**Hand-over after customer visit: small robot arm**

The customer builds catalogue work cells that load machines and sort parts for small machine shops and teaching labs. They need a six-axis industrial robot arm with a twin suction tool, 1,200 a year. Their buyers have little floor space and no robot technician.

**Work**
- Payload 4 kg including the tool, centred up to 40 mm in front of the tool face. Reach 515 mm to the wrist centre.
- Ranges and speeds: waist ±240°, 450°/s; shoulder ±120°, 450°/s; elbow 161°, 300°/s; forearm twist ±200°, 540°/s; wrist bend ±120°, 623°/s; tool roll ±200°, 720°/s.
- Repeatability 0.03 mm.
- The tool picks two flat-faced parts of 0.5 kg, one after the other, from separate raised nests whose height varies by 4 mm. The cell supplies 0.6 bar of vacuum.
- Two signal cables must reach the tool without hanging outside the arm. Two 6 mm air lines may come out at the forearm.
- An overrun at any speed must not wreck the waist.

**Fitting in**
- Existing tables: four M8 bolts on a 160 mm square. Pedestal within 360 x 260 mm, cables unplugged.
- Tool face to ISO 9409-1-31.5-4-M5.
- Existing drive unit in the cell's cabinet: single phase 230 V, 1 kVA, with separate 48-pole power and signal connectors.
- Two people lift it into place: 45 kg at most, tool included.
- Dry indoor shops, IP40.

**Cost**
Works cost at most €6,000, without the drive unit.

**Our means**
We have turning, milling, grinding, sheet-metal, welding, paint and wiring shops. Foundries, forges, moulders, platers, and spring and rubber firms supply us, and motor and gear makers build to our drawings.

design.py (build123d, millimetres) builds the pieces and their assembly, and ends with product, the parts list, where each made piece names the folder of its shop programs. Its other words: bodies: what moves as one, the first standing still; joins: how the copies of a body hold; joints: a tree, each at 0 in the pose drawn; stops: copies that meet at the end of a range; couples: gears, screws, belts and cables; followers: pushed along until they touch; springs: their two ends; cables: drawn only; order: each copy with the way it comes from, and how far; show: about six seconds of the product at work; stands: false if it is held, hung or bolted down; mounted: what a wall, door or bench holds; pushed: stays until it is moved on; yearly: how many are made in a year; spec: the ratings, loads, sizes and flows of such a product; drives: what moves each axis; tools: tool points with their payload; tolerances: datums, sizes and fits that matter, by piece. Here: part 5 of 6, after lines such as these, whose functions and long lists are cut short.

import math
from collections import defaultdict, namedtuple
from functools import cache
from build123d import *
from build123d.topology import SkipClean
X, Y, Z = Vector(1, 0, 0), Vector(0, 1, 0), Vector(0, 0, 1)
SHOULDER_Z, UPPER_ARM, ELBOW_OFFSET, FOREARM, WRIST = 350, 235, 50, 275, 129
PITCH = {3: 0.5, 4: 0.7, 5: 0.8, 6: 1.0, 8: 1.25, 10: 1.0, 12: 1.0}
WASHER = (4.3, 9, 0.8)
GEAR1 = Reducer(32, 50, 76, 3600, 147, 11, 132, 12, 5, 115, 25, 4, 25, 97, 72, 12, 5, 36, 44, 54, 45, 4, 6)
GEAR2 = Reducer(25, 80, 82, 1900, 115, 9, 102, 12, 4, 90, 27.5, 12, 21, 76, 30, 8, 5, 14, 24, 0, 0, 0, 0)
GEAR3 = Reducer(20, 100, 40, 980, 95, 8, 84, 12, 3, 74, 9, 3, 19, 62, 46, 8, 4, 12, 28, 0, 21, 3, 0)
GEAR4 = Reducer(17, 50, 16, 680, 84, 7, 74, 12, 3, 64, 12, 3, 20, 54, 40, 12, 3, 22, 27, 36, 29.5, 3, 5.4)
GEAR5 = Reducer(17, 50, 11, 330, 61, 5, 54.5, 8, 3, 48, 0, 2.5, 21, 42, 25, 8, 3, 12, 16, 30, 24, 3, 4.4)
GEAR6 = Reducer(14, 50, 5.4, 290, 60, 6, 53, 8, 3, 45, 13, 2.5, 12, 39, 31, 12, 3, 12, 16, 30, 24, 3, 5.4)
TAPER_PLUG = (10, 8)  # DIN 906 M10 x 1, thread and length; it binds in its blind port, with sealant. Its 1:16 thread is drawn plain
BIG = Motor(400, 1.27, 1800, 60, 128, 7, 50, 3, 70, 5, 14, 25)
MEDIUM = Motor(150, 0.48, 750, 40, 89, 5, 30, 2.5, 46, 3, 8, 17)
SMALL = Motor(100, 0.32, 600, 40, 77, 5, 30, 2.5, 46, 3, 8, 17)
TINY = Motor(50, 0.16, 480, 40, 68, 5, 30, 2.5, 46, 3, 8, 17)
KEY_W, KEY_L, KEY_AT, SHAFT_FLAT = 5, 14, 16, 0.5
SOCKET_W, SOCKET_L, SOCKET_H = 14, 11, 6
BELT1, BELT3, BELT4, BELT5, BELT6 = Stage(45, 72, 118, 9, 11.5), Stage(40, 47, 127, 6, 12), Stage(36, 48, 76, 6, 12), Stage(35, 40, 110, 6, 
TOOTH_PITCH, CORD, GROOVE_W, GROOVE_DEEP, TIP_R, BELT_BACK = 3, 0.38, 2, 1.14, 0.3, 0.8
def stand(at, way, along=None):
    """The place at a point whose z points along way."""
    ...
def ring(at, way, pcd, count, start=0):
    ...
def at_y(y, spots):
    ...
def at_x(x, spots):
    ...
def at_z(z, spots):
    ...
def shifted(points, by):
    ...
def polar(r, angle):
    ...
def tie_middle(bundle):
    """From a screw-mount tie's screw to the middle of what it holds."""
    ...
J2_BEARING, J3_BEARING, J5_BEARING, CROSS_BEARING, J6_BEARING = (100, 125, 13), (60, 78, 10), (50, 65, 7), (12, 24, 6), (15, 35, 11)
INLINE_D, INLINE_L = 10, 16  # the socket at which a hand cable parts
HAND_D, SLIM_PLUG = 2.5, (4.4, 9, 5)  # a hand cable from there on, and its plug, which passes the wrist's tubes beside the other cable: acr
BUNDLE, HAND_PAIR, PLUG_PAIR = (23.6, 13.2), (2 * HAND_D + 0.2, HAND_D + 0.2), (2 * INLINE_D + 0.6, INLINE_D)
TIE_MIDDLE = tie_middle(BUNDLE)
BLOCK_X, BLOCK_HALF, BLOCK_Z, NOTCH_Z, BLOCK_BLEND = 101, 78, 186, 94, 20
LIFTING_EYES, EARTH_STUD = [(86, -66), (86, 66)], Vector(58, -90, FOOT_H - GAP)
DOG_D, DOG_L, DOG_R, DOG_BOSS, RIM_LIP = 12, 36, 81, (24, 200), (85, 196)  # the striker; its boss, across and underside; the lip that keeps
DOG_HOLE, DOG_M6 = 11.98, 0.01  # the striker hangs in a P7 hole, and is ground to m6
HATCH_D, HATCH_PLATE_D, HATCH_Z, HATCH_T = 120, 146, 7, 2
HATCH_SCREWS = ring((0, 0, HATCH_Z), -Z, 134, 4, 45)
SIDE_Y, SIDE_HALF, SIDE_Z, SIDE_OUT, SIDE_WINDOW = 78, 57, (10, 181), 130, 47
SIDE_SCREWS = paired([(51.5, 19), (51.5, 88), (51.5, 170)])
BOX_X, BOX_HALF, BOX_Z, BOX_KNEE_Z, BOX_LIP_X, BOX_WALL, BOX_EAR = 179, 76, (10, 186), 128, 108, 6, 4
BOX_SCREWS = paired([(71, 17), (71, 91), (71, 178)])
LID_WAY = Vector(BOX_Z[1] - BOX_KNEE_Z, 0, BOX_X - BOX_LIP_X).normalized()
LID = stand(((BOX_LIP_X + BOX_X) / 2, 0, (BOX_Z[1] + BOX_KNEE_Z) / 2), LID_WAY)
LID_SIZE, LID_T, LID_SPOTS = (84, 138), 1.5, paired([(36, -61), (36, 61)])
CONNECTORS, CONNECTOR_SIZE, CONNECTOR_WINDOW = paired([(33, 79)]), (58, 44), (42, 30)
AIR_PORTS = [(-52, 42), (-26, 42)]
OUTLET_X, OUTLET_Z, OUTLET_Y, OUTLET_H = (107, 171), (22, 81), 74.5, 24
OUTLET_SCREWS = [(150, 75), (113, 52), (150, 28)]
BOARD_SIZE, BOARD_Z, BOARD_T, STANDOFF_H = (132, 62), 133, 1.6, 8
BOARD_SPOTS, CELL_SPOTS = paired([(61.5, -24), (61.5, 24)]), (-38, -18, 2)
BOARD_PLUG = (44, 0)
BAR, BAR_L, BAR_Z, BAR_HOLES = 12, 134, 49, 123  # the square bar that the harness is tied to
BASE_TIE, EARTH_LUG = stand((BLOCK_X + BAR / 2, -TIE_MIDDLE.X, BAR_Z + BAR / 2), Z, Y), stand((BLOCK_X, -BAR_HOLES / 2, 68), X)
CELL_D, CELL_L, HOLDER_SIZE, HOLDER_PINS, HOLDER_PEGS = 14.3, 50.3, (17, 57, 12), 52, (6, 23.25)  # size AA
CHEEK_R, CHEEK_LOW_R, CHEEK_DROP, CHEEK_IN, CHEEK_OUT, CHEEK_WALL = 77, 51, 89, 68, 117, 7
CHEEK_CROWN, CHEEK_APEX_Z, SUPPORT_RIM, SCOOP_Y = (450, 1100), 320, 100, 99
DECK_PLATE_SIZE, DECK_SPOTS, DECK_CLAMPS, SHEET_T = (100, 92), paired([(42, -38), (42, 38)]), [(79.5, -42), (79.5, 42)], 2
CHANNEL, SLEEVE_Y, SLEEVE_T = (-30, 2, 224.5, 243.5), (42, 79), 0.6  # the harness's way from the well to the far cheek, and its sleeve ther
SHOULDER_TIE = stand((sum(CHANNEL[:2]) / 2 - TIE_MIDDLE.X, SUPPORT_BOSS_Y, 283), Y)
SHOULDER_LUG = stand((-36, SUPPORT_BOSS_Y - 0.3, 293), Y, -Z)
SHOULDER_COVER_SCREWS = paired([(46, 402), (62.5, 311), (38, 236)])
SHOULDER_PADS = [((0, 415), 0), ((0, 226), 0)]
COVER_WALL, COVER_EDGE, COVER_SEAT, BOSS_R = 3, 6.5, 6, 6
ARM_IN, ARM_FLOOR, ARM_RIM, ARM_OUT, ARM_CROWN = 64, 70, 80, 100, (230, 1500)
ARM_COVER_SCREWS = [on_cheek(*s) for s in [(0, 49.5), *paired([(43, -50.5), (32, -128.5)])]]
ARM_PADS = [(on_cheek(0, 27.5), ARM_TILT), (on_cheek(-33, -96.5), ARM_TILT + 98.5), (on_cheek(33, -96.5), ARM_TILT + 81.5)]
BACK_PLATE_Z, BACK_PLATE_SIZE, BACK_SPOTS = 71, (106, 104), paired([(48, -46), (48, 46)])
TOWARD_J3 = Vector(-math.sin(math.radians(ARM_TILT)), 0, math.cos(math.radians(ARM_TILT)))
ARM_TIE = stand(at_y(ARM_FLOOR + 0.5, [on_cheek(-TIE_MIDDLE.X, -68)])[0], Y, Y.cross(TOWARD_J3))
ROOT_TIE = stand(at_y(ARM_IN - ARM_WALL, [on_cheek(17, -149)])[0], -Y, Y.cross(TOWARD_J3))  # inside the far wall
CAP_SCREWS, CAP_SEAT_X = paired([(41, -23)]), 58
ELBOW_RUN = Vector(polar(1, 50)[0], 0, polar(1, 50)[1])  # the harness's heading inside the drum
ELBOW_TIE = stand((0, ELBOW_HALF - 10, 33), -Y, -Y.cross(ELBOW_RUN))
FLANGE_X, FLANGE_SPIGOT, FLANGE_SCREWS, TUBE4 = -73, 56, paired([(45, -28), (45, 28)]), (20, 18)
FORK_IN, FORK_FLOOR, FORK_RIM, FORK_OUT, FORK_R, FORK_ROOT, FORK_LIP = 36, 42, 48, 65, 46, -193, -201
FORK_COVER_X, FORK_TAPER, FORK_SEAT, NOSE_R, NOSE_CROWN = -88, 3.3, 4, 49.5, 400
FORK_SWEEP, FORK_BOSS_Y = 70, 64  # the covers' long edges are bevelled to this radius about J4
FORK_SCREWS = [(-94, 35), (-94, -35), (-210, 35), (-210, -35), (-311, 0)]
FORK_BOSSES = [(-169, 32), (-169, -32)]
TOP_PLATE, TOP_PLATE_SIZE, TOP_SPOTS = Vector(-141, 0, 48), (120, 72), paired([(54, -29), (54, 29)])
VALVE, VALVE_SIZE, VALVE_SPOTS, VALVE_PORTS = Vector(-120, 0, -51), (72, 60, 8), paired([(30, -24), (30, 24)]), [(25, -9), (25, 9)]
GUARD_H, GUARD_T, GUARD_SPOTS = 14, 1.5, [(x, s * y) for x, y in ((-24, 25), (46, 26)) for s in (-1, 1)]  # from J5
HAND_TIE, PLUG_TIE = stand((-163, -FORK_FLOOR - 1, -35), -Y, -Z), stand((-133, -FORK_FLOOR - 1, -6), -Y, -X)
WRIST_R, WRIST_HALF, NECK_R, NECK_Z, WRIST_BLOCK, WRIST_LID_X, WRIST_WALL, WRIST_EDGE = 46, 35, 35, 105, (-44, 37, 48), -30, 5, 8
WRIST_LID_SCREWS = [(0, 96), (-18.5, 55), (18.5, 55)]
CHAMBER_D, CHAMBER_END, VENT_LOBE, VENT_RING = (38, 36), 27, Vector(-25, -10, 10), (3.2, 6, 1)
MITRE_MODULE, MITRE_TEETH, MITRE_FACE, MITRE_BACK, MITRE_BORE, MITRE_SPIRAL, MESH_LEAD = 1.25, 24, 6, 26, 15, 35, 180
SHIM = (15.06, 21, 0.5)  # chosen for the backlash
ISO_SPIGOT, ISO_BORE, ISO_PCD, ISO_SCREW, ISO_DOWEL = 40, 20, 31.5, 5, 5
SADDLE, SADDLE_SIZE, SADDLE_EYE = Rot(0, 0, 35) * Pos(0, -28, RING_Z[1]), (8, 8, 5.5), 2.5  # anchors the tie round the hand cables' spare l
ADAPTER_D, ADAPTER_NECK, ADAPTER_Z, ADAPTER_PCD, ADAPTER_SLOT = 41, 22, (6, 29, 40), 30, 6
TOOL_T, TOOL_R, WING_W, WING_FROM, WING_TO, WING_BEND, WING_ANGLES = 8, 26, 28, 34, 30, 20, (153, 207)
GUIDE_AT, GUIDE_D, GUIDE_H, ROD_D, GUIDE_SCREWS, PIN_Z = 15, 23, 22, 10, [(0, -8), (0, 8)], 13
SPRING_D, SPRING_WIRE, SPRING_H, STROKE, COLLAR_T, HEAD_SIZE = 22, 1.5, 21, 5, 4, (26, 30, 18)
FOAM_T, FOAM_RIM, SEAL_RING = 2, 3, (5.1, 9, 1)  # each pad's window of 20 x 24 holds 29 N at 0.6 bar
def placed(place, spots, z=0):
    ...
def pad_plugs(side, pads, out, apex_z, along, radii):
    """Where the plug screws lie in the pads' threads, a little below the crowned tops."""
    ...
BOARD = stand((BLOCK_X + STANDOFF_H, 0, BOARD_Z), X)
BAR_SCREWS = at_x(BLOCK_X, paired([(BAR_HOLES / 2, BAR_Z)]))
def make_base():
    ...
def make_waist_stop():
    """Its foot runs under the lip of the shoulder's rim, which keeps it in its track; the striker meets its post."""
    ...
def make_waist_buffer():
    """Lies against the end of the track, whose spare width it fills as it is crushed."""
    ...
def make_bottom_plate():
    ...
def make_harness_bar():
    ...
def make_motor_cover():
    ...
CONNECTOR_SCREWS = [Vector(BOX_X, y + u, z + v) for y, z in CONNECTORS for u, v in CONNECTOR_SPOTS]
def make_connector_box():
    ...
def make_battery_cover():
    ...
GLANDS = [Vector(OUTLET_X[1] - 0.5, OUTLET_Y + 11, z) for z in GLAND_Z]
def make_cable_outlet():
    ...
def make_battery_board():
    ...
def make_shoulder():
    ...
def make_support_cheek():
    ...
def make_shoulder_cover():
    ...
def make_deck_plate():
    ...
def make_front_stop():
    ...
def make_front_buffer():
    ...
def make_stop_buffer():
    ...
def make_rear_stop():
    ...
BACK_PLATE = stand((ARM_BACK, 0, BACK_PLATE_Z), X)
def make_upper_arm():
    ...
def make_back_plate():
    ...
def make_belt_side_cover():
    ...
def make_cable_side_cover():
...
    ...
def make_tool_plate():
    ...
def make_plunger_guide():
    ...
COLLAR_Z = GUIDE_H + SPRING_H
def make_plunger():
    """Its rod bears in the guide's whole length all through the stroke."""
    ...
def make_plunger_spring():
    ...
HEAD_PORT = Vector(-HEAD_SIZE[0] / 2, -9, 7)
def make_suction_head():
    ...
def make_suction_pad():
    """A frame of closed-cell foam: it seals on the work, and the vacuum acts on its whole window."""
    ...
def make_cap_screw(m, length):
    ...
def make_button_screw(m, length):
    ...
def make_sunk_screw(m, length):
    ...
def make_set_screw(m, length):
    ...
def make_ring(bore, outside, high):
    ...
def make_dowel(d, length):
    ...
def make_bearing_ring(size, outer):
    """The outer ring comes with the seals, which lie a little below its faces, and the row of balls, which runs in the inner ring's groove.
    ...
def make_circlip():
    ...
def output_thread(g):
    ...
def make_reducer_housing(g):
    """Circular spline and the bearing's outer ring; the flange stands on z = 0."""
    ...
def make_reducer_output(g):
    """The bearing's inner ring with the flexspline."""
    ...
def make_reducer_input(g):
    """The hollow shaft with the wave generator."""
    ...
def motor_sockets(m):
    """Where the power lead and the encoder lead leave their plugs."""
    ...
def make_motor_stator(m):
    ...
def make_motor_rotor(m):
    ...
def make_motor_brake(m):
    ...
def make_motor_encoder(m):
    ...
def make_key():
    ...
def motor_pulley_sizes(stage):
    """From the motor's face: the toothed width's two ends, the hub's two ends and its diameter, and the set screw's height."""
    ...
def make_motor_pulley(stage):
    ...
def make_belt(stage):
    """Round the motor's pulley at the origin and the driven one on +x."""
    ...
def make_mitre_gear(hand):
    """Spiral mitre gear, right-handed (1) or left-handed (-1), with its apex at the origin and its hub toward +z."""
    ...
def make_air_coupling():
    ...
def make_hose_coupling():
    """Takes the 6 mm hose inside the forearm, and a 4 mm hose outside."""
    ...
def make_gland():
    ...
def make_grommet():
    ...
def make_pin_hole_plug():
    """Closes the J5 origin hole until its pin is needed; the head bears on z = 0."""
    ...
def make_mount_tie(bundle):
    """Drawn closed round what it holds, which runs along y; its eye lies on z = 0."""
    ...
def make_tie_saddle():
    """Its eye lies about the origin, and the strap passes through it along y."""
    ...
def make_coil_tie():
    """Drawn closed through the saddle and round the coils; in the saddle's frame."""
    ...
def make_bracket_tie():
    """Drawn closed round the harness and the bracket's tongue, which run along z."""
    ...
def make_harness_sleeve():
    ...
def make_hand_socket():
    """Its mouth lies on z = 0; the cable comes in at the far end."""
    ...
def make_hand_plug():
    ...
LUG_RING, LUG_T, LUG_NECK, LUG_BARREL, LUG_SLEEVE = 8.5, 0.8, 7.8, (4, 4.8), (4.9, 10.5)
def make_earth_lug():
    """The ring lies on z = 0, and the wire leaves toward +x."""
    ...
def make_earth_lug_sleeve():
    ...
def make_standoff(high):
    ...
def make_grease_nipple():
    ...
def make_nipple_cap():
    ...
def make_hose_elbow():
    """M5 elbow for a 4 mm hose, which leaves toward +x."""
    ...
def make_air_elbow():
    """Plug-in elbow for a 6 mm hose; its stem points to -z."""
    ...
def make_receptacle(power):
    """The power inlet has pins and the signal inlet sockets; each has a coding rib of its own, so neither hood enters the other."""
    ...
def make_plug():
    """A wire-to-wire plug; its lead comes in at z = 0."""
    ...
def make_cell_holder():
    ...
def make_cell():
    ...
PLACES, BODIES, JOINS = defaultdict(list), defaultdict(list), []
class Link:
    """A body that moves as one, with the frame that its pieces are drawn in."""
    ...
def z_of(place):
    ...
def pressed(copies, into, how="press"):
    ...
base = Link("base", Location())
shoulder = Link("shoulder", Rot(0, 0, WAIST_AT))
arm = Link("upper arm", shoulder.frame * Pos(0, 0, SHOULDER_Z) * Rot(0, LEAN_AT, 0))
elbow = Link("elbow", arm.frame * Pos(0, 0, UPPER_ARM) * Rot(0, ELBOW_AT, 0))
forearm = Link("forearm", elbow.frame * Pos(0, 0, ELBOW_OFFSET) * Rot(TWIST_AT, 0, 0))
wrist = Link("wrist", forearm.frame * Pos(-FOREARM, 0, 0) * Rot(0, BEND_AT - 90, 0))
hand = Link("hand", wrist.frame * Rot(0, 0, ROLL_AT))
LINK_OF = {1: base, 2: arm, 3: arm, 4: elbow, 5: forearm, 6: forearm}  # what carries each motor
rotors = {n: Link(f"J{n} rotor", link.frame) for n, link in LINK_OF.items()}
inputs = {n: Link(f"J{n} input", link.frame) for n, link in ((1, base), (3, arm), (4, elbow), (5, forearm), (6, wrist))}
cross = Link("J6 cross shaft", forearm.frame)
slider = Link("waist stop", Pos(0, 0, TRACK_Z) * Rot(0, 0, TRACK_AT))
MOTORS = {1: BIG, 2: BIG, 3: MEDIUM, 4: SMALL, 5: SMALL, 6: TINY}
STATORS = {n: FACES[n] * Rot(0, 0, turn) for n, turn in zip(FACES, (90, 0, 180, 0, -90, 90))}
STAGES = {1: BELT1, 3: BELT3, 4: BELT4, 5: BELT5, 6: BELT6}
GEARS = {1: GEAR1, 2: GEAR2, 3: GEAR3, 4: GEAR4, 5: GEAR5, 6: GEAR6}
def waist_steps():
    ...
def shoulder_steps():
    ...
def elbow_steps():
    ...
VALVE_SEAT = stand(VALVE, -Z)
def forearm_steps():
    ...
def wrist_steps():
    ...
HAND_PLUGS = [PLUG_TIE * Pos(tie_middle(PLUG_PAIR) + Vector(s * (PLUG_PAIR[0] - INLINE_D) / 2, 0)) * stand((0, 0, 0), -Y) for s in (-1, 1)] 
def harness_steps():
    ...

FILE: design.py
def cover_steps():
    def cover(link, piece, spots, rim, side, place=Location(), seat=COVER_SEAT):
        return [link.fit(piece, Y * side, 25, place), *link.screws(at_y(side * (rim + seat), spots), Y * side, 4, seat + 6)]

    def plate(link, piece, place, spots):
        return [link.fit(piece, z_of(place), 10, place), *link.screws(placed(place, spots, SHEET_T), z_of(place), 4, 8)]

    return [*cover(shoulder, "Shoulder cover", SHOULDER_COVER_SCREWS, SUPPORT_RIM, 1), *cover(arm, "Belt side cover", ARM_COVER_SCREWS, ARM_RIM, -1),
            *cover(arm, "Cable side cover", ARM_COVER_SCREWS, ARM_RIM, 1),
            arm.fit("Back plate", X, 10, BACK_PLATE), arm.stick("Button screw M4x8", placed(BACK_PLATE, BACK_SPOTS, SHEET_T), X, 11),
            elbow.fit("Elbow cap", X, 80), *elbow.screws(at_x(CAP_SEAT_X + 6, CAP_SCREWS), X, 4, 12),
            forearm.joined("Pin hole plug", ORIGIN5_IN_FORK, "Forearm-1", "press"),
            *cover(forearm, "Forearm cover", FORK_SCREWS, FORK_RIM, -1, seat=FORK_SEAT), *cover(forearm, "Forearm cover", FORK_SCREWS, FORK_RIM, 1, Rot(180, 0, 0), FORK_SEAT),
            *plate(forearm, "Top plate", Pos(TOP_PLATE), TOP_SPOTS),
            wrist.fit("Wrist cover", -X, 20), *wrist.screws(at_x(WRIST_LID_X - 5, WRIST_LID_SCREWS), -X, 3, 10),
            base.fit("Bottom plate", -Z, 10, stand(Z * HATCH_Z, -Z)), *base.screws(shifted(HATCH_SCREWS, -Z * HATCH_T), -Z, 4, 8),
            base.fit("Motor cover", Y, 60), *base.screws(at_y(SIDE_Y + 5, SIDE_SCREWS), Y, 4, 12),
            *[link.stick("Set screw M4x5", points, Y * side, 8) for side in (-1, 1) for link, points in (  # these plug the threads for users' clamps
                (shoulder, pad_plugs(side, SHOULDER_PADS, CHEEK_OUT, CHEEK_APEX_Z, Z, CHEEK_CROWN)),
                (arm, pad_plugs(side, ARM_PADS, ARM_OUT, UPPER_ARM, TOWARD_J3, ARM_CROWN)),
                (forearm, at_y(side * FORK_BOSS_Y, FORK_BOSSES)))]]


def box_steps():
    holders = [BOARD * Pos(y, 0, BOARD_T) for y in CELL_SPOTS]
    board = [{"put": base.put("Battery board", BOARD)}, base.step(pressed(base.put("Cell holder", *holders), "Battery board-1", "solder"), X, 10),
             base.fit("Cell", X, 20, *[h * stand((0, -CELL_L / 2, 1.2 + CELL_D / 2), Y) for h in holders])]
    JOINS.extend([f"Cell-{k}", f"Cell holder-{k}", "snap"] for k in range(1, len(holders) + 1))
    steps = [base.fit("Harness bar", X, 15), *base.screws(shifted(BAR_SCREWS, X * BAR), X, 4, 20), *base.tie(BASE_TIE), *base.earth_lug(EARTH_LUG),
             base.stick("Standoff", placed(BOARD, BOARD_SPOTS, -STANDOFF_H), X, 10), *base.group("battery board", board, X, 15), *base.screws(placed(BOARD, BOARD_SPOTS, BOARD_T), X, 3, 6),
             base.fit("Connector box", X, 60), *base.screws(at_x(BLOCK_X + BOX_EAR, BOX_SCREWS), X, 4, 12),
             *[base.stick(name, [p], X, 20) for name, p in zip(("Receptacle", "Signal receptacle"), at_x(BOX_X, CONNECTORS))], *base.screws(shifted(CONNECTOR_SCREWS, X * 2), X, 3, 8)]
    couplings = base.stick("Air coupling", at_x(BOX_X, AIR_PORTS), X, 20)
    elbows = base.fit("Air elbow", X, 20, *[stand(p, X, Vector(0, -0.5, -0.87).normalized()) for p in at_x(BOX_X + 16, AIR_PORTS)])
    JOINS.extend([a, b, "press"] for a, b in zip(elbows["put"], couplings["put"]))  # the coupling's toothed collet grips the stem
    return [*steps, couplings, elbows, base.fit("Cable outlet", Y, 15), *base.screws(at_y(OUTLET_Y + OUTLET_H - 4, OUTLET_SCREWS), Y, 3, 25), base.stick("Gland", GLANDS, X, 12),
            base.fit("Battery cover", LID_WAY, 10, LID), *base.screws(placed(LID, LID_SPOTS, LID_T), LID_WAY, 4, 8),
            base.stick("Set screw M8x8", at_z(BLOCK_Z - 4, LIFTING_EYES), Z, 16),
            base.stick("Washer M4", [EARTH_STUD], Z, 5), base.stick("Button screw M4x8", [EARTH_STUD + Z * WASHER[2]], Z, 11)]


TOOL = Pos(0, 0, WRIST)
TOOL_PLATE = TOOL * Pos(0, 0, ADAPTER_Z[2])
GUIDES = [TOOL_PLATE * wing_place(angle) * Pos(GUIDE_AT, 0) for angle in WING_ANGLES]
plungers = [Link(f"plunger {k}", hand.frame * place) for k, place in enumerate(GUIDES, 1)]
HEAD_SEAT = Pos(0, 0, COLLAR_Z + COLLAR_T)


def tool_steps():
    steps = [hand.step(pressed(hand.put("Dowel 5x12", Pos(ISO_PCD / 2, 0, WRIST - 7)), "Tool flange-1"), Z, 15), hand.fit("Tool adapter", Z, 15, TOOL)]
    for p in shifted(ISO_SCREWS, Z * ADAPTER_Z[0]):
        out = Vector(hand.way(p.X, p.Y, 0)) * 15
        steps.append({"put": hand.put("Screw M5x16", Pos(p)), "path": [[v * 16.5 for v in hand.way(Z)], list(out)]})
    steps.append(hand.step(pressed(hand.put("Grommet", TOOL * stand(CABLE_EXIT, -Y)), "Tool adapter-1"), -Y, 15))
    steps += [hand.fit("Tie saddle", Z, 10, SADDLE), hand.stick("Button screw M3x6", placed(SADDLE, [(0, 0)], SADDLE_EYE), Z, 9),
              {"put": pressed(hand.put("Coil tie", SADDLE), "Tie saddle-1", "tie"), "in_place": "tied"}]
    bench = [{"put": hand.put("Tool plate", TOOL_PLATE)}]
    for k, (plunger, place) in enumerate(zip(plungers, GUIDES), 1):
        way, stop = z_of(place), place * stand((GUIDE_D / 2 - 0.2, 0, PIN_Z), X)
        bench += [hand.fit("Plunger guide", way, 10, place), *hand.screws(placed(place, GUIDE_SCREWS, -TOOL_T), -way, 3, 16), hand.fit("Plunger spring", way, 10, place * Pos(0, 0, GUIDE_H)),
                  plunger.fit("Plunger", Z, 50), hand.fit("Set screw M3x8", z_of(stop), 12, stop), plunger.fit("Suction head", Z, 10, HEAD_SEAT),
                  plunger.fit("Sealing ring", Z, 15, HEAD_SEAT * Pos(0, 0, 8)), *plunger.screws([(HEAD_SEAT * Pos(0, 0, 8 + SEAL_RING[2])).position], Z, 5, 16),
                  plunger.joined("Suction pad", HEAD_SEAT * Pos(0, 0, HEAD_SIZE[2]), f"Suction head-{k}", "glue"), plunger.fit("Hose elbow", -X, 10, HEAD_SEAT * stand(HEAD_PORT, -X, -Z))]
    return [*steps, *hand.group("suction heads", bench, Z, 15), *hand.screws([(TOOL * Pos(p + Z * TOOL_T)).position for p in ADAPTER_SCREWS], Z, 4, 16)]


ORDER = [*waist_steps(), *shoulder_steps(), *elbow_steps(), *forearm_steps(), *wrist_steps(), *harness_steps(), *cover_steps(), *box_steps(), *tool_steps()]

# ---------------------------------------------------------------- harness and hoses
# Supply rails. All come from the drive unit (single phase 180 to 253 V, 1 kVA), which stands in a cabinet of its own:
#   motor power  three phases of 200 V from one servo stage an axis, through CN1 (10 A a pole). Each lead has four ETFE cores and two of 0.14 mm2 (0.7 across) for the brake, in a 0.5 sheath
#                J1, J2: 2.8 A rated, 8.4 A peak; cores of 0.5 mm2, 1.4 across, lay up to 3.4 in a lead of 5
#                J3: 1.4 A rated, 4.2 A peak; J4 to J6: 1 A rated, 3 A peak; cores of 0.25 mm2, 1.1 across, lay up to 2.7 in a lead of 4
#   brakes       24 V, 0.3 A each, from the brake relays, through CN1 and two cores of each motor's power lead. A stop button or door switch on the
#                drive unit's two-channel stop circuit cuts the motor power and lets the brakes close
#   encoders     5 V, 0.1 A each, and a serial pair to each servo stage, through CN2 and each motor's encoder lead
#   back-up      3.6 V, 0.2 mA, from the battery board to CN2, where it is bridged to the six encoder leads
#   hand         24 V, 0.5 A, inputs and outputs from CN2, and the camera and force sensor lines of the outlet's leads, through two cables, which part in the forearm, to the plugs at the tool
#                Each has eight ETFE cores of 0.08 mm2, 0.6 across
#   earth        CN1 to the motor frames in the power leads, and by wires of 1.5 mm2 to the lugs on the base and on the shoulder; the screw on the foot takes the site's earth
# CN1 has pins and coding A, CN2 sockets and coding B, so their cables cannot be crossed
# Between the ties of a joint the leads have no sheath: their fine-stranded cores lie loose and greased, and are drawn as one lead
CABLES = []
POWER_D, SIGNAL_D, HOSE_D, TOOL_HOSE_D, LEAD_D = {BIG: 5, MEDIUM: 4, SMALL: 4, TINY: 4}, 3, 6, 4, 4.5


def tied(link, place, heading, side=1):
    return link, (place * Pos(TIE_MIDDLE)).position, heading, Plane(place).x_dir * side


# The harness's way: link, point, heading, and the bundle's wide direction
# It twists along J1, J3 and J4, and bows in the far cheek as J2 leans. It is tied on both sides of each of these joints, so that no plug or coupling is pulled
TO_CHEEK = [tied(base, BASE_TIE, -X), (base, (80, 0, 65), -X, Y), (base, (24, 0, 78), (-1, 0, 0.8), (0.3, 1, 0.3)), (base, (0, 0, 125), Z, (1, 1, 0)),
            (shoulder, (0, -3, 206), Z, X), (shoulder, (-6, 13, 231.5), (-0.35, 1, 0.35), X), *[(shoulder, (sum(CHANNEL[:2]) / 2, y, sum(CHANNEL[2:]) / 2), Y, X) for y in SLEEVE_Y]]
TO_J2 = TO_CHEEK + [(shoulder, (-14, 95, 240.5), (0, 1, 1), X), (shoulder, (-14, 101.5, 257), Z, X), tied(shoulder, SHOULDER_TIE, Z), (arm, (0, 101, 14), Z, X), (arm, (0, 94, 30.5), (0, -1, 1), X), (arm, (0, 78, 37), -Y, X)]
TO_J3 = TO_J2 + [(arm, (-0.5, 57, 36.5), (0.05, -1, 0.05), (1, 0.1, 0)), (arm, (9, 38, 44.5), (0.55, -0.55, 0.6), (0.8, 0.2, -0.6)), (arm, (30.5, 36, 58.5), (0.7, 0.4, 0.6), (0.7, 0, -0.8))]
TO_J4 = TO_J3 + [tied(arm, ROOT_TIE, TOWARD_J3), *[(arm, p, (-0.2, 0.7, 0.7), X) for p in ((34, 53, 107), (31, 72.5, 122.5))], (arm, (26, 81, 141.5), TOWARD_J3, X), tied(arm, ARM_TIE, TOWARD_J3),
                 (arm, (8, 90, 206.5), (-0.05, 0, 1), X), (arm, (1.5, 86, 230), (-0.25, -0.5, 0.8), X), (elbow, (4, 66, 5.5), (0.1, -1, 0), (0.9, 0.1, -0.5)),
                 (elbow, (7.5, 50.5, 8.5), (0.3, -0.85, 0.45), (0.8, 0, -0.6)), tied(elbow, ELBOW_TIE, ELBOW_RUN, -1)]
# A slack coil under the elbow's cap, clear of the belt, leaves 490 mm free between the ties of J4
SLACK_COIL = [Vector(p) for p in (TO_J4[-1][1], (34, 41, 54), (48, 18, 68), (50, -20, 63), (27, -41, 74), (-2, -25, 83), (-3, 11, 72), (25, 25, 49), (54, 22, 38), (67, 2, 36), (59, -21, 41),
                                  (33, -26, 50), (7, -4, 50), (-6, 0, ELBOW_OFFSET))]
TRUNK = TO_J4 + [(elbow, at, after - before, Z.cross(after - before)) for before, at, after in zip(SLACK_COIL, SLACK_COIL[1:], SLACK_COIL[2:])]
TRUNK += [(elbow, SLACK_COIL[-1], -X, -Y), (forearm, (FLANGE_X - 7, 0, 0), -X, -Y)]
# Each lead's place across and through the bundle, and the part of the way that it follows
POWER_SLOTS = {1: (0, 0, []), 2: (-8.7, -3.4, TO_J3[:-2]), 3: (8.2, 3.6, TO_J3[:-1]), 4: (8.2, -4.2, TO_J4), 5: (-2.1, 1.5, TRUNK), 6: (2.1, 1.5, TRUNK)}
ENCODER_SLOTS = {1: (0, 0, []), 2: (-9.9, 0.5, TO_J2), 3: (9.2, -0.7, TO_J3[:-1]), 4: (5.7, 1, TO_J4), 5: (-5.7, 1, TRUNK), 6: (-3.4, 4.7, TRUNK)}
HAND_SLOTS, HOSE_SLOTS, EARTH_SLOT = [(0, 4.7, TRUNK), (3.4, 4.7, TRUNK)], [(3.1, -3.5, TRUNK), (-3.1, -3.5, TRUNK)], (-7.9, 3.8, TO_CHEEK)


def along_trunk(across, through, trunk):
    stations = []
    for link, at, way, wide in trunk:
        way = Vector(way).normalized()
        wide = (Vector(wide) - way * way.dot(Vector(wide))).normalized()
        stations.append((link, Vector(at) + wide * across + way.cross(wide) * through, way))
    return stations


def cable(d, finish, *stations):
    """Stations are a link, a point and perhaps a heading; without one, the cable heads from the point before to the point after."""
    points = [Vector(link.point(at)) for link, at, *_ in stations]
    ways = [link.way(way[0]) if way else list((points[min(k + 1, len(points) - 1)] - points[max(k - 1, 0)]).normalized()) for k, (link, _, *way) in enumerate(stations)]
    CABLES.append({"d": d, "finish": finish, "through": [[station[0].name, list(p), way] for station, p, way in zip(stations, points, ways)]})


def from_connector(which, pole):
    y, z = CONNECTORS[which]
    return base, (BOX_X - 12, y - 13.5 + 4.5 * (pole % 7), z - 5 + 5 * (pole // 7)), -X


def to_plug(n, socket, side):
    """The last two stations of a motor's lead."""
    link, place = LINK_OF[n], STATORS[n]
    end, way = socket + Y * (SOCKET_W if side > 0 else 0), Plane(place).y_dir * -side
    return [(link, (place * Pos(end + Y * side * reach)).position, way) for reach in (7, 0)]


PLUG_SIDES = {1: -1, 2: -1, 3: 1, 4: 1, 5: -1, 6: 1}
POWER_VIA = {1: [(107, -19, 60.5), (80, -10, 51), (55, 30, 52)], 2: [(-14, 39.5, 35.5), (-21, 30, 33.5), (-28.5, 25.5, 25.5)], 3: [(34.5, 31.5, 48.5), (57, 12, 59), (70, -0.5, 86), (67, -8.5, 96)], 4: [(29, 35.5, 20.5), (34, 28, 23)],
             5: [(-90.5, 1.5, 5), (-98, 2.5, 16.5), (-107.5, 5, 28.5), (-124.5, 8, 32.5)], 6: [(-88, -2.5, 3.5), (-93.5, -3, 10), (-99, -3.5, 19)]}
ENCODER_VIA = {1: [(107, 36, 60), (55, 42, 38)], 2: [(-18, 60, 35), (-29.5, 55.5, 24)], 3: [(35.5, 32, 44.5), (60, 22, 61), (70.5, 11.5, 83), (67, 9, 95)], 4: [(31, 38, 27), (50, 27, 27)],
               5: [(-91.5, 4.5, 5.5), (-97.5, 10, 15), (-104, 18, 29), (-125, 26, 32)], 6: [(-88, 2.5, 7), (-93, -2, 14), (-97, -14.5, 20.5)]}
HAND_VIA = [[(-89, -1.5, 8.5), (-94, -7.5, 21), (-108.5, -21.5, 30.5), (-118, -40, 27), (-119, -49.5, 19)], [(-89.5, -5, 9), (-93, -11, 21), (-98, -21.5, 27.5), (-107.5, -40, 27), (-109, -49.5, 19)]]
for n in MOTORS:
    for which, (d, finish, slots, via) in enumerate(((POWER_D[MOTORS[n]], "black rubber", POWER_SLOTS, POWER_VIA), (SIGNAL_D, "#707478 plastic", ENCODER_SLOTS, ENCODER_VIA))):
        cable(d, finish, from_connector(which, n - 1), *along_trunk(*slots[n]), *[(LINK_OF[n], p) for p in via[n]], *to_plug(n, motor_sockets(MOTORS[n])[which], PLUG_SIDES[n]))
cable(SIGNAL_D, "#6fa82a plastic", (base, (EARTH_LUG * Pos(LUG_NECK + 1, 0, LUG_BARREL[0] / 2)).position, Y), (base, (EARTH_LUG * Pos(24, 0, 2.5)).position, Y), (base, (118, -24, 74), X), (*from_connector(0, 9)[:2], X))
cable(SIGNAL_D, "#6fa82a plastic", from_connector(0, 10), *along_trunk(*EARTH_SLOT), *[(shoulder, (SHOULDER_LUG * Pos(reach, 0, rise)).position, Z) for reach, rise in ((32, 5), (LUG_NECK + 1, LUG_BARREL[0] / 2))])
cable(SIGNAL_D, "#b02a22 plastic", (base, (BOARD * Pos(*BOARD_PLUG, BOARD_T + 6)).position, X), (base, (140, 44, 118)), (base, (150, 44, 92)), (*from_connector(1, 20)[:2], X))

# The hand cables part under the near forearm cover, at sockets that pass the J1 and J4 tubes, so the harness can be drawn out of the belts
# From there each is a ready-made lead, threaded from the flange by its slim plug. It runs free for 490 mm through J6 and J5, with a flat coil on the guard that winds up as J5 turns
# Its spare length is wound round the tool adapter
TOOL_PLUGS = [stand((-38, -20, 149), Vector(-1, 0, -0.1).normalized(), Y), stand((-39, -17, 135), Vector(-0.9, 0, -0.45).normalized(), Y)]
ON_GUARD, HAND_MIDDLE, HAND_BEND = -FORK_FLOOR - GUARD_H - GUARD_T - HAND_D / 2 - 0.1, (HAND_TIE * Pos(tie_middle(HAND_PAIR))).position, 9
CURL, CURL_R = (HAND_BEND - 1.5, -10.5), 10.5  # the coil's inner end


def quarter_turn(link, corner, way, to):
    """Three stations on the hand cables' least bend."""
    centre = Vector(corner) + (to - way) * HAND_BEND
    return [(link, centre + out * HAND_BEND, heading) for out, heading in ((-to, way), ((way - to).normalized(), way + to), (way, to))]


def on_guard(centre, r, angles):
    """Stations on an arc, whose centre is measured from J5."""
    return [(forearm, (centre[0] + x - FOREARM, ON_GUARD, centre[1] + z), (-z, 0, x)) for x, z in (polar(r, angle) for angle in angles)]


for k, (s, plug, inline, slot, via) in enumerate(zip((1, -1), TOOL_PLUGS, HAND_PLUGS[::-1], HAND_SLOTS, HAND_VIA)):
    middle, apart = inline.position, (HAND_D / 2 + 0.05) * s
    cable(SIGNAL_D, "black rubber", from_connector(1, 7 + k), *along_trunk(*slot), *[(forearm, p) for p in via], (forearm, middle + Z * INLINE_L, -Z))
    coil = [(hand, (Rot(0, 0, -40 + 58 * j) * Pos(25 + 0.1 * j, 0, 144.5 + 3.5 * s + 2 * math.sin(j * s))).position) for j in range(10)]
    cable(HAND_D, "black rubber", (forearm, middle - Z * (SLIM_PLUG[1] - SLIM_PLUG[2]), -Z), *quarter_turn(forearm, (middle.X, middle.Y, HAND_MIDDLE.Z + apart), -Z, -X),
          *[(forearm, HAND_MIDDLE + Vector(x, 0, apart), -X) for x in (3, -3)], (forearm, (-191, ON_GUARD, HAND_MIDDLE.Z + 1.5 + apart), (-1, 0, 0.25)), (forearm, (-226 + 0.6 * apart, ON_GUARD, 0.8 * apart - 2), (-1, 0, 0.75)),
          *on_guard((0, 0), math.hypot(*CURL) + CURL_R + apart, range(65, 306, 48)), *on_guard(CURL, CURL_R + apart, (0, 45)),
          *quarter_turn(forearm, (CURL[0] - HAND_BEND - FOREARM, ON_GUARD - 0.8, apart), -X, Y), *quarter_turn(wrist, (apart, 1, -1), Y, Z),
          (hand, (apart, 0, 125), Z), *quarter_turn(hand, (apart, 1.5, WRIST + CABLE_EXIT.Z), Z, -Y), (hand, (apart + 4, -19, WRIST + CABLE_EXIT.Z + 0.5 * s), (1, -1, 0)), *coil, (hand, plug.position, z_of(plug)))

# Four leads leave the outlet for the camera, lamp and force sensor units
FLOOR_PLUGS = [stand((x, y, 5.5), way, Z.cross(way)) for x, y, way in ((214, -4, -Y), (232, -24, Vector(0.3, -1, 0).normalized()), (254, -12, Vector(0.7, -1, 0).normalized()), (262, 30, Vector(1, -0.9, 0).normalized()))]
for k, (gland, plug) in enumerate(zip(GLANDS, FLOOR_PLUGS)):
    cable(LEAD_D, "black rubber", from_connector(1, 14 + k), (base, (137, 42 + 2 * k, 61 + 3 * k)), (base, (132, OUTLET_Y - 3, 45 + 4.7 * k), (0.5, 1, 0)), (base, (149, gland.Y - 1.5, (52 + 2 * gland.Z) / 3)), (base, gland - X * 7, X), (base, gland + X * 14, X),
          (base, (212 + 6 * k, 70 - k, 22 + 13 * k)), (base, plug.position - z_of(plug) * 16 + Z * 3), (base, plug.position, z_of(plug)))

# The vacuum comes from an ejector and a valve in the cabinet
for s, slot, (y, z), port, plunger in zip((1, -1), HOSE_SLOTS, AIR_PORTS, placed(VALVE_SEAT, VALVE_PORTS[::-1], VALVE_SIZE[2]), plungers):
    cable(HOSE_D, "#d8dde0 plastic", (base, (BOX_X - 15, y, z), -X), *along_trunk(*slot), (forearm, (-92.2, -3.4 * s, -8.6), (-1, -0.1 * s, -1)), (forearm, (-97.2, -5.5 * s, -21), (0, -0.2 * s, -1)), (forearm, port + Z * 15, -Z))
    loop = [(-114, -42, -82), (-156, -72, -40), (-184, -76, -27), (-209, -76, -40), (-200, -72, -82), (-229, -72, -101), (-256, -68, -76), (-240, -73, -52), (-219, -81, -36),
            (-229, -80, -9), (-244, -80, 10), (-270, -80, 34), (-306, -66, 49), (-328, -28, 58)]
    elbow_end = HEAD_SEAT * stand(HEAD_PORT, -X, -Z) * Pos(8, 0, 6.5)
    cable(TOOL_HOSE_D, "#b9c7c4 plastic", (forearm, port - Z * 8, -Z), *[(forearm, Vector(p) + Vector(1.2, 1, 1.6) * s) for p in loop], (wrist, (-58, 28, 56 + 2.2 * s)), (wrist, (-22, 48, 84 + 2.2 * s)),
          (hand, (-6 + 2.2 * s, 46, 135)), (hand, (-2 + 2.2 * s, 38, 172)), (hand, (-14, 12 * s + 6, 187)), (plunger, (-23, HEAD_PORT.Y, 26)), (plunger, elbow_end.position, Z))
for tape in ([(-230, -80, -8), (-244, -80, 10)], [(-270, -80, 34), (-306, -66, 49), (-328, -28, 58)]):
    cable(12, "black rubber", *[(forearm, p) for p in tape])

ORDER += [base.fit("Plug", Z, 15, *FLOOR_PLUGS), hand.fit("Plug", -X, 15, *TOOL_PLUGS)]

if __name__ == "__main__":
    assembly = Compound(children=[
        PLACES["J1 reducer housing"][0] * make_reducer_housing(GEAR1),  # J1 reducer housing-1
        PLACES["J1 reducer output"][0] * make_reducer_output(GEAR1),  # J1 reducer output-1
        PLACES["J1 reducer input"][0] * make_reducer_input(GEAR1),  # J1 reducer input-1
        PLACES["Base"][0] * make_base(),  # Base-1
        PLACES["Waist pulley"][0] * make_waist_pulley(),  # Waist pulley-1
        *[at * piece for piece in [make_motor_stator(BIG)] for at in PLACES["Motor 400 W stator"]],  # Motor 400 W stator
        *[at * piece for piece in [make_motor_brake(BIG)] for at in PLACES["Motor 400 W brake"]],  # Motor 400 W brake
        *[at * piece for piece in [make_motor_encoder(BIG)] for at in PLACES["Motor 400 W encoder"]],  # Motor 400 W encoder
        *[at * piece for piece in [make_motor_rotor(BIG)] for at in PLACES["Motor 400 W rotor"]],  # Motor 400 W rotor
        PLACES["Waist motor plate"][0] * make_waist_motor_plate(),  # Waist motor plate-1
        *[at * piece for piece in [make_key()] for at in PLACES["Key"]],  # Key
        PLACES["J1 motor pulley"][0] * make_motor_pulley(BELT1),  # J1 motor pulley-1
        PLACES["J1 belt"][0] * make_belt(BELT1),  # J1 belt-1
        PLACES["Waist stop"][0] * make_waist_stop(),  # Waist stop-1
        *[at * piece for piece in [make_waist_buffer()] for at in PLACES["Waist buffer"]],  # Waist buffer
        PLACES["Waist striker"][0] * make_dowel(DOG_D + DOG_M6, DOG_L),  # Waist striker-1
        PLACES["Shoulder"][0] * make_shoulder(),  # Shoulder-1
        PLACES["Waist cable tube"][0] * make_waist_cable_tube(),  # Waist cable tube-1
        PLACES["Deck plate"][0] * make_deck_plate(),  # Deck plate-1
        PLACES["Front stop"][0] * make_front_stop(),  # Front stop-1
        PLACES["Rear stop"][0] * make_rear_stop(),  # Rear stop-1
        PLACES["Front buffer"][0] * make_front_buffer(),  # Front buffer-1
        *[at * piece for piece in [make_stop_buffer()] for at in PLACES["Stop buffer"]],  # Stop buffer
        PLACES["J2 reducer housing"][0] * make_reducer_housing(GEAR2),  # J2 reducer housing-1
        PLACES["J2 reducer output"][0] * make_reducer_output(GEAR2),  # J2 reducer output-1
        PLACES["J2 reducer input"][0] * make_reducer_input(GEAR2),  # J2 reducer input-1
        PLACES["Upper arm"][0] * make_upper_arm(),  # Upper arm-1
        PLACES["Shoulder cable tube"][0] * make_shoulder_cable_tube(),  # Shoulder cable tube-1
        PLACES["Shoulder bearing inner ring"][0] * make_bearing_ring(J2_BEARING, False),  # Shoulder bearing inner ring-1
        PLACES["Shoulder bearing outer ring"][0] * make_bearing_ring(J2_BEARING, True),  # Shoulder bearing outer ring-1
        PLACES["Grease nipple"][0] * make_grease_nipple(),  # Grease nipple-1
        PLACES["Nipple cap"][0] * make_nipple_cap(),  # Nipple cap-1
        PLACES["Support cheek"][0] * make_support_cheek(),  # Support cheek-1
        PLACES["J3 reducer housing"][0] * make_reducer_housing(GEAR3),  # J3 reducer housing-1
        PLACES["J3 reducer output"][0] * make_reducer_output(GEAR3),  # J3 reducer output-1
        PLACES["J3 reducer input"][0] * make_reducer_input(GEAR3),  # J3 reducer input-1
        PLACES["J4 reducer housing"][0] * make_reducer_housing(GEAR4),  # J4 reducer housing-1
        PLACES["J4 reducer output"][0] * make_reducer_output(GEAR4),  # J4 reducer output-1
        PLACES["J4 reducer input"][0] * make_reducer_input(GEAR4),  # J4 reducer input-1
        PLACES["Twist pulley"][0] * make_twist_pulley(),  # Twist pulley-1
        PLACES["Elbow"][0] * make_elbow(),  # Elbow-1
        *[at * piece for piece in [make_motor_stator(SMALL)] for at in PLACES["Motor 100 W stator"]],  # Motor 100 W stator
        *[at * piece for piece in [make_motor_brake(SMALL)] for at in PLACES["Motor 100 W brake"]],  # Motor 100 W brake
        *[at * piece for piece in [make_motor_encoder(SMALL)] for at in PLACES["Motor 100 W encoder"]],  # Motor 100 W encoder
        *[at * piece for piece in [make_motor_rotor(SMALL)] for at in PLACES["Motor 100 W rotor"]],  # Motor 100 W rotor
        PLACES["Twist motor plate"][0] * make_twist_motor_plate(),  # Twist motor plate-1
        PLACES["J4 motor pulley"][0] * make_motor_pulley(BELT4),  # J4 motor pulley-1
        PLACES["J4 belt"][0] * make_belt(BELT4),  # J4 belt-1
        PLACES["Trunnion"][0] * make_trunnion(),  # Trunnion-1
        PLACES["Elbow bearing inner ring"][0] * make_bearing_ring(J3_BEARING, False),  # Elbow bearing inner ring-1
        PLACES["Elbow bearing outer ring"][0] * make_bearing_ring(J3_BEARING, True),  # Elbow bearing outer ring-1
        PLACES["Elbow hub"][0] * make_elbow_hub(),  # Elbow hub-1
        PLACES["Elbow stop"][0] * make_elbow_stop(),  # Elbow stop-1
        PLACES["Elbow pulley"][0] * make_elbow_pulley(),  # Elbow pulley-1
        PLACES["Motor 150 W stator"][0] * make_motor_stator(MEDIUM),  # Motor 150 W stator-1
        PLACES["Motor 150 W brake"][0] * make_motor_brake(MEDIUM),  # Motor 150 W brake-1
        PLACES["Motor 150 W encoder"][0] * make_motor_encoder(MEDIUM),  # Motor 150 W encoder-1
        PLACES["Motor 150 W rotor"][0] * make_motor_rotor(MEDIUM),  # Motor 150 W rotor-1
        *[at * piece for piece in [make_motor_plate()] for at in PLACES["Motor plate"]],  # Motor plate
        PLACES["J3 motor pulley"][0] * make_motor_pulley(BELT3),  # J3 motor pulley-1
        PLACES["J3 belt"][0] * make_belt(BELT3),  # J3 belt-1
        PLACES["Forearm"][0] * make_forearm(),  # Forearm-1
        PLACES["Forearm flange"][0] * make_forearm_flange(),  # Forearm flange-1
        PLACES["Twist cable tube"][0] * make_twist_cable_tube(),  # Twist cable tube-1
        PLACES["Harness bracket"][0] * make_harness_bracket(),  # Harness bracket-1

        PLACES["Tie saddle"][0] * make_tie_saddle(),  # Tie saddle-1
        PLACES["Coil tie"][0] * make_coil_tie(),  # Coil tie-1
        PLACES["Bracket tie"][0] * make_bracket_tie(),  # Bracket tie-1
        PLACES["Valve cover"][0] * make_valve_cover(),  # Valve cover-1
        *[at * piece for piece in [make_hose_coupling()] for at in PLACES["Hose coupling"]],  # Hose coupling
        PLACES["Root plate"][0] * make_root_plate(),  # Root plate-1
        PLACES["J5 reducer housing"][0] * make_reducer_housing(GEAR5),  # J5 reducer housing-1
        PLACES["J5 reducer output"][0] * make_reducer_output(GEAR5),  # J5 reducer output-1
        PLACES["J5 reducer input"][0] * make_reducer_input(GEAR5),  # J5 reducer input-1
        PLACES["J6 reducer housing"][0] * make_reducer_housing(GEAR6),  # J6 reducer housing-1
        PLACES["J6 reducer output"][0] * make_reducer_output(GEAR6),  # J6 reducer output-1
        PLACES["J6 reducer input"][0] * make_reducer_input(GEAR6),  # J6 reducer input-1
        PLACES["Bevel cartridge"][0] * make_bevel_cartridge(),  # Bevel cartridge-1
        PLACES["Wrist bearing inner ring"][0] * make_bearing_ring(J5_BEARING, False),  # Wrist bearing inner ring-1
        PLACES["Wrist bearing outer ring"][0] * make_bearing_ring(J5_BEARING, True),  # Wrist bearing outer ring-1
        *[at * piece for piece in [make_bearing_ring(CROSS_BEARING, False)] for at in PLACES["Cross shaft bearing inner ring"]],  # Cross shaft bearing inner ring
        *[at * piece for piece in [make_bearing_ring(CROSS_BEARING, True)] for at in PLACES["Cross shaft bearing outer ring"]],  # Cross shaft bearing outer ring
        PLACES["Cross shaft"][0] * make_cross_shaft(),  # Cross shaft-1
        PLACES["Circlip"][0] * make_circlip(),  # Circlip-1
        PLACES["Shim ring"][0] * make_ring(*SHIM),  # Shim ring-1
        PLACES["Bearing spacer"][0] * make_bearing_spacer(),  # Bearing spacer-1
        PLACES["Mitre gear"][0] * make_mitre_gear(1),  # Mitre gear-1
        PLACES["Left-hand mitre gear"][0] * make_mitre_gear(-1),  # Left-hand mitre gear-1
        *[at * piece for piece in [make_motor_pulley(BELT6)] for at in PLACES["J6 motor pulley"]],  # J6 motor pulley
        PLACES["Roll shaft"][0] * make_roll_shaft(),  # Roll shaft-1
        PLACES["Roll shaft bearing inner ring"][0] * make_bearing_ring(J6_BEARING, False),  # Roll shaft bearing inner ring-1
        PLACES["Roll shaft bearing outer ring"][0] * make_bearing_ring(J6_BEARING, True),  # Roll shaft bearing outer ring-1
        PLACES["Wrist housing"][0] * make_wrist_housing(),  # Wrist housing-1
        PLACES["Wrist neck"][0] * make_wrist_neck(),  # Wrist neck-1
        PLACES["Bend cable tube"][0] * make_bend_cable_tube(),  # Bend cable tube-1
        PLACES["Tool flange"][0] * make_tool_flange(),  # Tool flange-1
        PLACES["Flange bush"][0] * make_flange_bush(),  # Flange bush-1
        PLACES["Roll tube bush"][0] * make_roll_tube_bush(),  # Roll tube bush-1
        *[at * piece for piece in [make_set_screw(*TAPER_PLUG)] for at in PLACES["Grease plug"]],  # Grease plug
        PLACES["Vent sealing ring"][0] * make_ring(*VENT_RING),  # Vent sealing ring-1
        PLACES["Roll cable tube"][0] * make_roll_cable_tube(),  # Roll cable tube-1
        PLACES["Bend pulley"][0] * make_bend_pulley(),  # Bend pulley-1
        PLACES["Cable guard"][0] * make_cable_guard(),  # Cable guard-1
        *[at * piece for piece in [make_standoff(GUARD_H)] for at in PLACES["Guard standoff"]],  # Guard standoff
        PLACES["J5 motor pulley"][0] * make_motor_pulley(BELT5),  # J5 motor pulley-1
        PLACES["J5 belt"][0] * make_belt(BELT5),  # J5 belt-1
        PLACES["Motor 50 W stator"][0] * make_motor_stator(TINY),  # Motor 50 W stator-1
        PLACES["Motor 50 W brake"][0] * make_motor_brake(TINY),  # Motor 50 W brake-1
        PLACES["Motor 50 W encoder"][0] * make_motor_encoder(TINY),  # Motor 50 W encoder-1
        PLACES["Motor 50 W rotor"][0] * make_motor_rotor(TINY),  # Motor 50 W rotor-1
        PLACES["J6 belt"][0] * make_belt(BELT6),  # J6 belt-1
        *[at * piece for piece in [make_mount_tie(BUNDLE)] for at in PLACES["Harness tie"]],  # Harness tie
        PLACES["Hand cable tie"][0] * make_mount_tie(HAND_PAIR),  # Hand cable tie-1
        PLACES["Plug tie"][0] * make_mount_tie(PLUG_PAIR),  # Plug tie-1
        PLACES["Harness sleeve"][0] * make_harness_sleeve(),  # Harness sleeve-1
        *[at * piece for piece in [make_hand_socket()] for at in PLACES["Hand socket"]],  # Hand socket
        *[at * piece for piece in [make_hand_plug()] for at in PLACES["Hand plug"]],  # Hand plug
        PLACES["Shoulder cover"][0] * make_shoulder_cover(),  # Shoulder cover-1
        PLACES["Belt side cover"][0] * make_belt_side_cover(),  # Belt side cover-1
        PLACES["Cable side cover"][0] * make_cable_side_cover(),  # Cable side cover-1
        PLACES["Back plate"][0] * make_back_plate(),  # Back plate-1
        PLACES["Elbow cap"][0] * make_elbow_cap(),  # Elbow cap-1
        *[at * piece for piece in [make_forearm_cover()] for at in PLACES["Forearm cover"]],  # Forearm cover
        PLACES["Top plate"][0] * make_top_plate(),  # Top plate-1
        PLACES["Wrist cover"][0] * make_wrist_cover(),  # Wrist cover-1
        PLACES["Bottom plate"][0] * make_bottom_plate(),  # Bottom plate-1
        PLACES["Motor cover"][0] * make_motor_cover(),  # Motor cover-1
        PLACES["Battery board"][0] * make_battery_board(),  # Battery board-1
        *[at * piece for piece in [make_cell_holder()] for at in PLACES["Cell holder"]],  # Cell holder
        *[at * piece for piece in [make_cell()] for at in PLACES["Cell"]],  # Cell
        PLACES["Harness bar"][0] * make_harness_bar(),  # Harness bar-1
        *[at * piece for piece in [make_earth_lug()] for at in PLACES["Earth lug"]],  # Earth lug
        *[at * piece for piece in [make_earth_lug_sleeve()] for at in PLACES["Earth lug sleeve"]],  # Earth lug sleeve
        *[at * piece for piece in [make_standoff(STANDOFF_H)] for at in PLACES["Standoff"]],  # Standoff
        PLACES["Connector box"][0] * make_connector_box(),  # Connector box-1
        PLACES["Receptacle"][0] * make_receptacle(True),  # Receptacle-1
        PLACES["Signal receptacle"][0] * make_receptacle(False),  # Signal receptacle-1
        *[at * piece for piece in [make_air_coupling()] for at in PLACES["Air coupling"]],  # Air coupling
        *[at * piece for piece in [make_air_elbow()] for at in PLACES["Air elbow"]],  # Air elbow
        PLACES["Cable outlet"][0] * make_cable_outlet(),  # Cable outlet-1
        *[at * piece for piece in [make_gland()] for at in PLACES["Gland"]],  # Gland
        PLACES["Battery cover"][0] * make_battery_cover(),  # Battery cover-1
        PLACES["Tool adapter"][0] * make_tool_adapter(),  # Tool adapter-1
        PLACES["Grommet"][0] * make_grommet(),  # Grommet-1
        PLACES["Pin hole plug"][0] * make_pin_hole_plug(),  # Pin hole plug-1
        PLACES["Tool plate"][0] * make_tool_plate(),  # Tool plate-1
        *[at * piece for piece in [make_plunger_guide()] for at in PLACES["Plunger guide"]],  # Plunger guide
        *[at * piece for piece in [make_plunger_spring()] for at in PLACES["Plunger spring"]],  # Plunger spring
        *[at * piece for piece in [make_plunger()] for at in PLACES["Plunger"]],  # Plunger
        *[at * piece for piece in [make_suction_head()] for at in PLACES["Suction head"]],  # Suction head
        *[at * piece for piece in [make_ring(*SEAL_RING)] for at in PLACES["Sealing ring"]],  # Sealing ring
        *[at * piece for piece in [make_suction_pad()] for at in PLACES["Suction pad"]],  # Suction pad
        *[at * piece for piece in [make_hose_elbow()] for at in PLACES["Hose elbow"]],  # Hose elbow
        *[at * piece for piece in [make_plug()] for at in PLACES["Plug"]],  # Plug
        *[at * piece for piece in [make_dowel(3, 8)] for at in PLACES["Dowel 3x8"]],  # Dowel 3x8
        *[at * piece for piece in [make_dowel(4, 10)] for at in PLACES["Dowel 4x10"]],  # Dowel 4x10
        *[at * piece for piece in [make_dowel(5, 12)] for at in PLACES["Dowel 5x12"]],  # Dowel 5x12
        PLACES["Dowel 5x16"][0] * make_dowel(5, 16),  # Dowel 5x16-1
        *[at * piece for piece in [make_dowel(6, 16)] for at in PLACES["Dowel 6x16"]],  # Dowel 6x16
        *[at * piece for piece in [make_cap_screw(3, 6)] for at in PLACES["Screw M3x6"]],  # Screw M3x6
        *[at * piece for piece in [make_cap_screw(3, 8)] for at in PLACES["Screw M3x8"]],  # Screw M3x8
        *[at * piece for piece in [make_cap_screw(3, 10)] for at in PLACES["Screw M3x10"]],  # Screw M3x10
        *[at * piece for piece in [make_cap_screw(3, 12)] for at in PLACES["Screw M3x12"]],  # Screw M3x12
        *[at * piece for piece in [make_cap_screw(3, 16)] for at in PLACES["Screw M3x16"]],  # Screw M3x16
        *[at * piece for piece in [make_cap_screw(3, 25)] for at in PLACES["Screw M3x25"]],  # Screw M3x25
        *[at * piece for piece in [make_cap_screw(4, 8)] for at in PLACES["Screw M4x8"]],  # Screw M4x8
        *[at * piece for piece in [make_cap_screw(4, 10)] for at in PLACES["Screw M4x10"]],  # Screw M4x10
        *[at * piece for piece in [make_cap_screw(4, 12)] for at in PLACES["Screw M4x12"]],  # Screw M4x12
        *[at * piece for piece in [make_cap_screw(4, 14)] for at in PLACES["Screw M4x14"]],  # Screw M4x14
        *[at * piece for piece in [make_cap_screw(4, 16)] for at in PLACES["Screw M4x16"]],  # Screw M4x16
        *[at * piece for piece in [make_cap_screw(4, 20)] for at in PLACES["Screw M4x20"]],  # Screw M4x20
        *[at * piece for piece in [make_cap_screw(4, 25)] for at in PLACES["Screw M4x25"]],  # Screw M4x25
        PLACES["Screw M5x8"][0] * make_cap_screw(5, 8),  # Screw M5x8-1
        *[at * piece for piece in [make_cap_screw(5, 12)] for at in PLACES["Screw M5x12"]],  # Screw M5x12
        *[at * piece for piece in [make_cap_screw(5, 16)] for at in PLACES["Screw M5x16"]],  # Screw M5x16
        *[at * piece for piece in [make_cap_screw(5, 20)] for at in PLACES["Screw M5x20"]],  # Screw M5x20
        *[at * piece for piece in [make_cap_screw(6, 20)] for at in PLACES["Screw M6x20"]],  # Screw M6x20
        *[at * piece for piece in [make_button_screw(3, 6)] for at in PLACES["Button screw M3x6"]],  # Button screw M3x6
        *[at * piece for piece in [make_button_screw(4, 8)] for at in PLACES["Button screw M4x8"]],  # Button screw M4x8
        *[at * piece for piece in [make_sunk_screw(3, 6)] for at in PLACES["Countersunk screw M3x6"]],  # Countersunk screw M3x6
        *[at * piece for piece in [make_set_screw(3, 5)] for at in PLACES["Set screw M3x5"]],  # Set screw M3x5
        *[at * piece for piece in [make_set_screw(3, 8)] for at in PLACES["Set screw M3x8"]],  # Set screw M3x8
        *[at * piece for piece in [make_set_screw(4, 5)] for at in PLACES["Set screw M4x5"]],  # Set screw M4x5
        PLACES["Set screw M5x6"][0] * make_set_screw(5, 6),  # Set screw M5x6-1
        *[at * piece for piece in [make_set_screw(8, 8)] for at in PLACES["Set screw M8x8"]],  # Set screw M8x8
        PLACES["Set screw M6x6"][0] * make_set_screw(6, 6),  # Set screw M6x6-1
        *[at * piece for piece in [make_ring(*WASHER)] for at in PLACES["Washer M4"]],  # Washer M4
    ])

# ---------------------------------------------------------------- the product
GREY, DARK = "#c9cacd paint", "#3d3f45 paint"
CAST, ALLOY, SHEET, STEEL = "aluminium A356", "aluminium 6061-T6", "steel DC01", "steel C45"
MADE = [
    (CAST, GREY, "Base", "Motor cover", "Cable outlet", "Shoulder", "Support cheek", "Shoulder cover", "Upper arm", "Belt side cover", "Cable side cover", "Elbow", "Elbow cap",
     "Forearm flange", "Forearm", "Valve cover", "Forearm cover", "Wrist housing", "Wrist neck", "Wrist cover"),
    (CAST, DARK, "Connector box"),
    (SHEET, GREY, "Bottom plate", "Deck plate", "Back plate", "Top plate", "Root plate"),
    (SHEET, DARK, "Battery cover"),
    (SHEET, "zinc steel", "Waist motor plate", "Motor plate", "Twist motor plate", "Cable guard", "Harness bracket"),
    (ALLOY, "aluminium", "Waist pulley", "Elbow pulley", "Twist pulley", "Bend pulley", "Harness bar", "Plunger guide", "Suction head"),
    (STEEL, "steel", "Waist stop", "Front stop", "Rear stop", "Elbow stop", "Elbow hub", "Trunnion", "Bevel cartridge", "Cross shaft", "Bearing spacer", "Roll shaft", "Tool flange", "Tool adapter", "Plunger"),
    ("mild steel S235", "steel", "Tool plate"),
    ("acetal (POM)", "white plastic", "Waist cable tube", "Shoulder cable tube", "Twist cable tube", "Bend cable tube", "Flange bush", "Roll tube bush", "Waist buffer"),
    ("rubber", "black rubber", "Front buffer", "Stop buffer"),
    ("foam", "#6b6660 rubber", "Suction pad"),
    ("stainless steel 304", "stainless steel", "Roll cable tube"),
    ("spring steel", "blackened steel", "Plunger spring"),
    ("FR4", "#1f6b3a plastic", "Battery board"),
]
PIECES = {name: {"folder": name.lower().replace(" ", "_"), "material": material, "finish": finish} for material, finish, *names in MADE for name in names}


def thread(m, at, way, length, male=False):
    return {"male": male, "d": m, "pitch": PITCH[m], "from": list(Vector(at)), "to": list(Vector(at) - way * length)}


def buy(name, sold_as, material, finish, grams, threads=(), **words):
    PIECES[name] = {"bought": sold_as, "material": material, "finish": finish, "grams": round(grams, 1), **({"threads": list(threads)} if threads else {}), **words}


# A bought unit's material is that of its main part
for name in PLACES:
    kind, _, size = name.rpartition(" ")
    standard = {"Screw": "ISO4762", "Button screw": "ISO7380", "Countersunk screw": "ISO10642", "Set screw": "ISO4026", "Washer": "ISO7089", "Dowel": "ISO2338"}.get(kind)
    if standard:
        PIECES[name] = {"bought": f"{standard} {size}", "finish": "steel"}
for n, g in GEARS.items():
    sold_as = f"strain wave reducer size {g.size}, {g.ratio}:1, {g.torque} N m, {'flat, ' * (g is GEAR5)}with crossed roller bearing and seals, 6000 rpm"
    on_housing = [thread(BIG.screw, p, -Z, 10.5) for p in ring(-Z * g.depth, -Z, BIG.pcd, 4, 45)] if g is GEAR2 else []
    on_output = [thread(g.out_screw, p, Z, output_thread(g)) for p in ring(Z * g.face, Z, g.out_pcd, g.out_holes)] + [thread(6, Z * g.face, Z, 8)] * (g is GEAR2)
    on_input = [thread(g.in_screw, p, -Z, g.in_long - 0.4) for p in ring(-Z * (g.depth + g.in_long), -Z, g.in_pcd, 6)] if g.in_d else []
    on_input += [thread(g.in_screw, p, Z, 7) for p in ring(Z * (g.face - 0.5), Z, g.in_pcd, 6)] if g is GEAR3 else []
    shares = (0.44, 0.35, 0.21) if g is GEAR5 else (0.64, 0.2, 0.16)
    for part, share, threads in zip(("housing", "output", "input"), shares, (on_housing, on_output, on_input)):
        buy(f"J{n} reducer {part}", sold_as, "alloy steel 42CrMo4", "steel", g.grams * share, threads)
for m in (BIG, MEDIUM, SMALL, TINY):
    sold_as = f"built-in AC servo motor 200 V {m.watts} W, {m.torque} N m, {m.frame} mm frame, {m.length} long, with 24 V thin brake and absolute encoder"
    for part, share, finish in (("stator", 0.5, "black paint"), ("rotor", 0.2, "steel"), ("brake", 0.22, "black paint"), ("encoder", 0.08, "black plastic")):
        buy(f"Motor {m.watts} W {part}", sold_as, "steel C45", finish, m.grams * share)
for n, stage in STAGES.items():
    *_, hub_d, screw_z = motor_pulley_sizes(stage)
    bore = MOTORS[n].shaft
    buy(f"J{n} motor pulley", f"flanged timing pulley 3GT, {stage.motor} teeth, bore {bore}", ALLOY, "aluminium", stage.motor**2 * (stage.width + 4) / 520, [thread(3, (hub_d / 2, 0, screw_z), X, (hub_d - bore) / 2)])
    buy(f"J{n} belt", f"timing belt {stage.belt * TOOTH_PITCH}-3GT-{stage.width}", "rubber", "black rubber", stage.belt * stage.width / 130, flexible=True)
for name, number, size in (("Shoulder bearing", 6820, J2_BEARING), ("Elbow bearing", 6812, J3_BEARING), ("Wrist bearing", 6810, J5_BEARING)):
    for part in ("inner", "outer"):
        buy(f"{name} {part} ring", f"sealed ball bearing {number}, {size[0]} x {size[1]} x {size[2]}", "bearing steel 100Cr6", "steel", (size[1] ** 2 - size[0] ** 2) * size[2] / 470)
for name, number in (("Cross shaft bearing", 6901), ("Roll shaft bearing", 6202)):
    PIECES.update({f"{name} {part} ring": {"bought": f"BEARING {number}"} for part in ("inner", "outer")})
buy("Key", f"parallel key {KEY_W} x {KEY_W} x {KEY_L}", STEEL, "steel", 2.5)
buy("Waist striker", f"hardened dowel pin with extraction thread ISO 8735, {DOG_D} m6 x {DOG_L}", "bearing steel 100Cr6", "steel", 30)
buy("Circlip", "external circlip DIN 471, 12 x 1", "spring steel", "blackened steel", 0.5, flexible=True)
for name, side in (("Mitre gear", "right"), ("Left-hand mitre gear", "left")):
    sold_as = f"hardened and lapped spiral mitre gear, {side} hand, module {MITRE_MODULE}, {MITRE_TEETH} teeth, bore {MITRE_BORE}"
    buy(name, sold_as, "case-hardening steel 16MnCr5", "steel", 34, [thread(4, (12, 0, MITRE_BACK - 4), X, 4.5)])
buy("Grease nipple", "grease nipple M6", STEEL, "zinc steel", 3, [thread(6, (0, 0, 0), Z, 5, True)])
buy("Nipple cap", "grease nipple cap", "TPE", "#f0c814 plastic", 0.4)
buy("Air coupling", "bulkhead push-in coupling for 6 mm hose, M12 x 1", "brass C360", "chrome", 18, [thread(12, (0, 0, 0), Z, 8, True)])
buy("Hose coupling", "bulkhead push-in coupling, 6 to 4 mm hose, M12 x 1", "brass C360", "chrome", 14, [thread(12, (0, 0, 0), Z, 8, True)])
buy("Plug", "keyed wire-to-wire plug, 8 poles", "PBT-GF30", "black plastic", 4)
buy("Air elbow", "plug-in elbow for 6 mm hose", "PBT-GF30", "white plastic", 4)
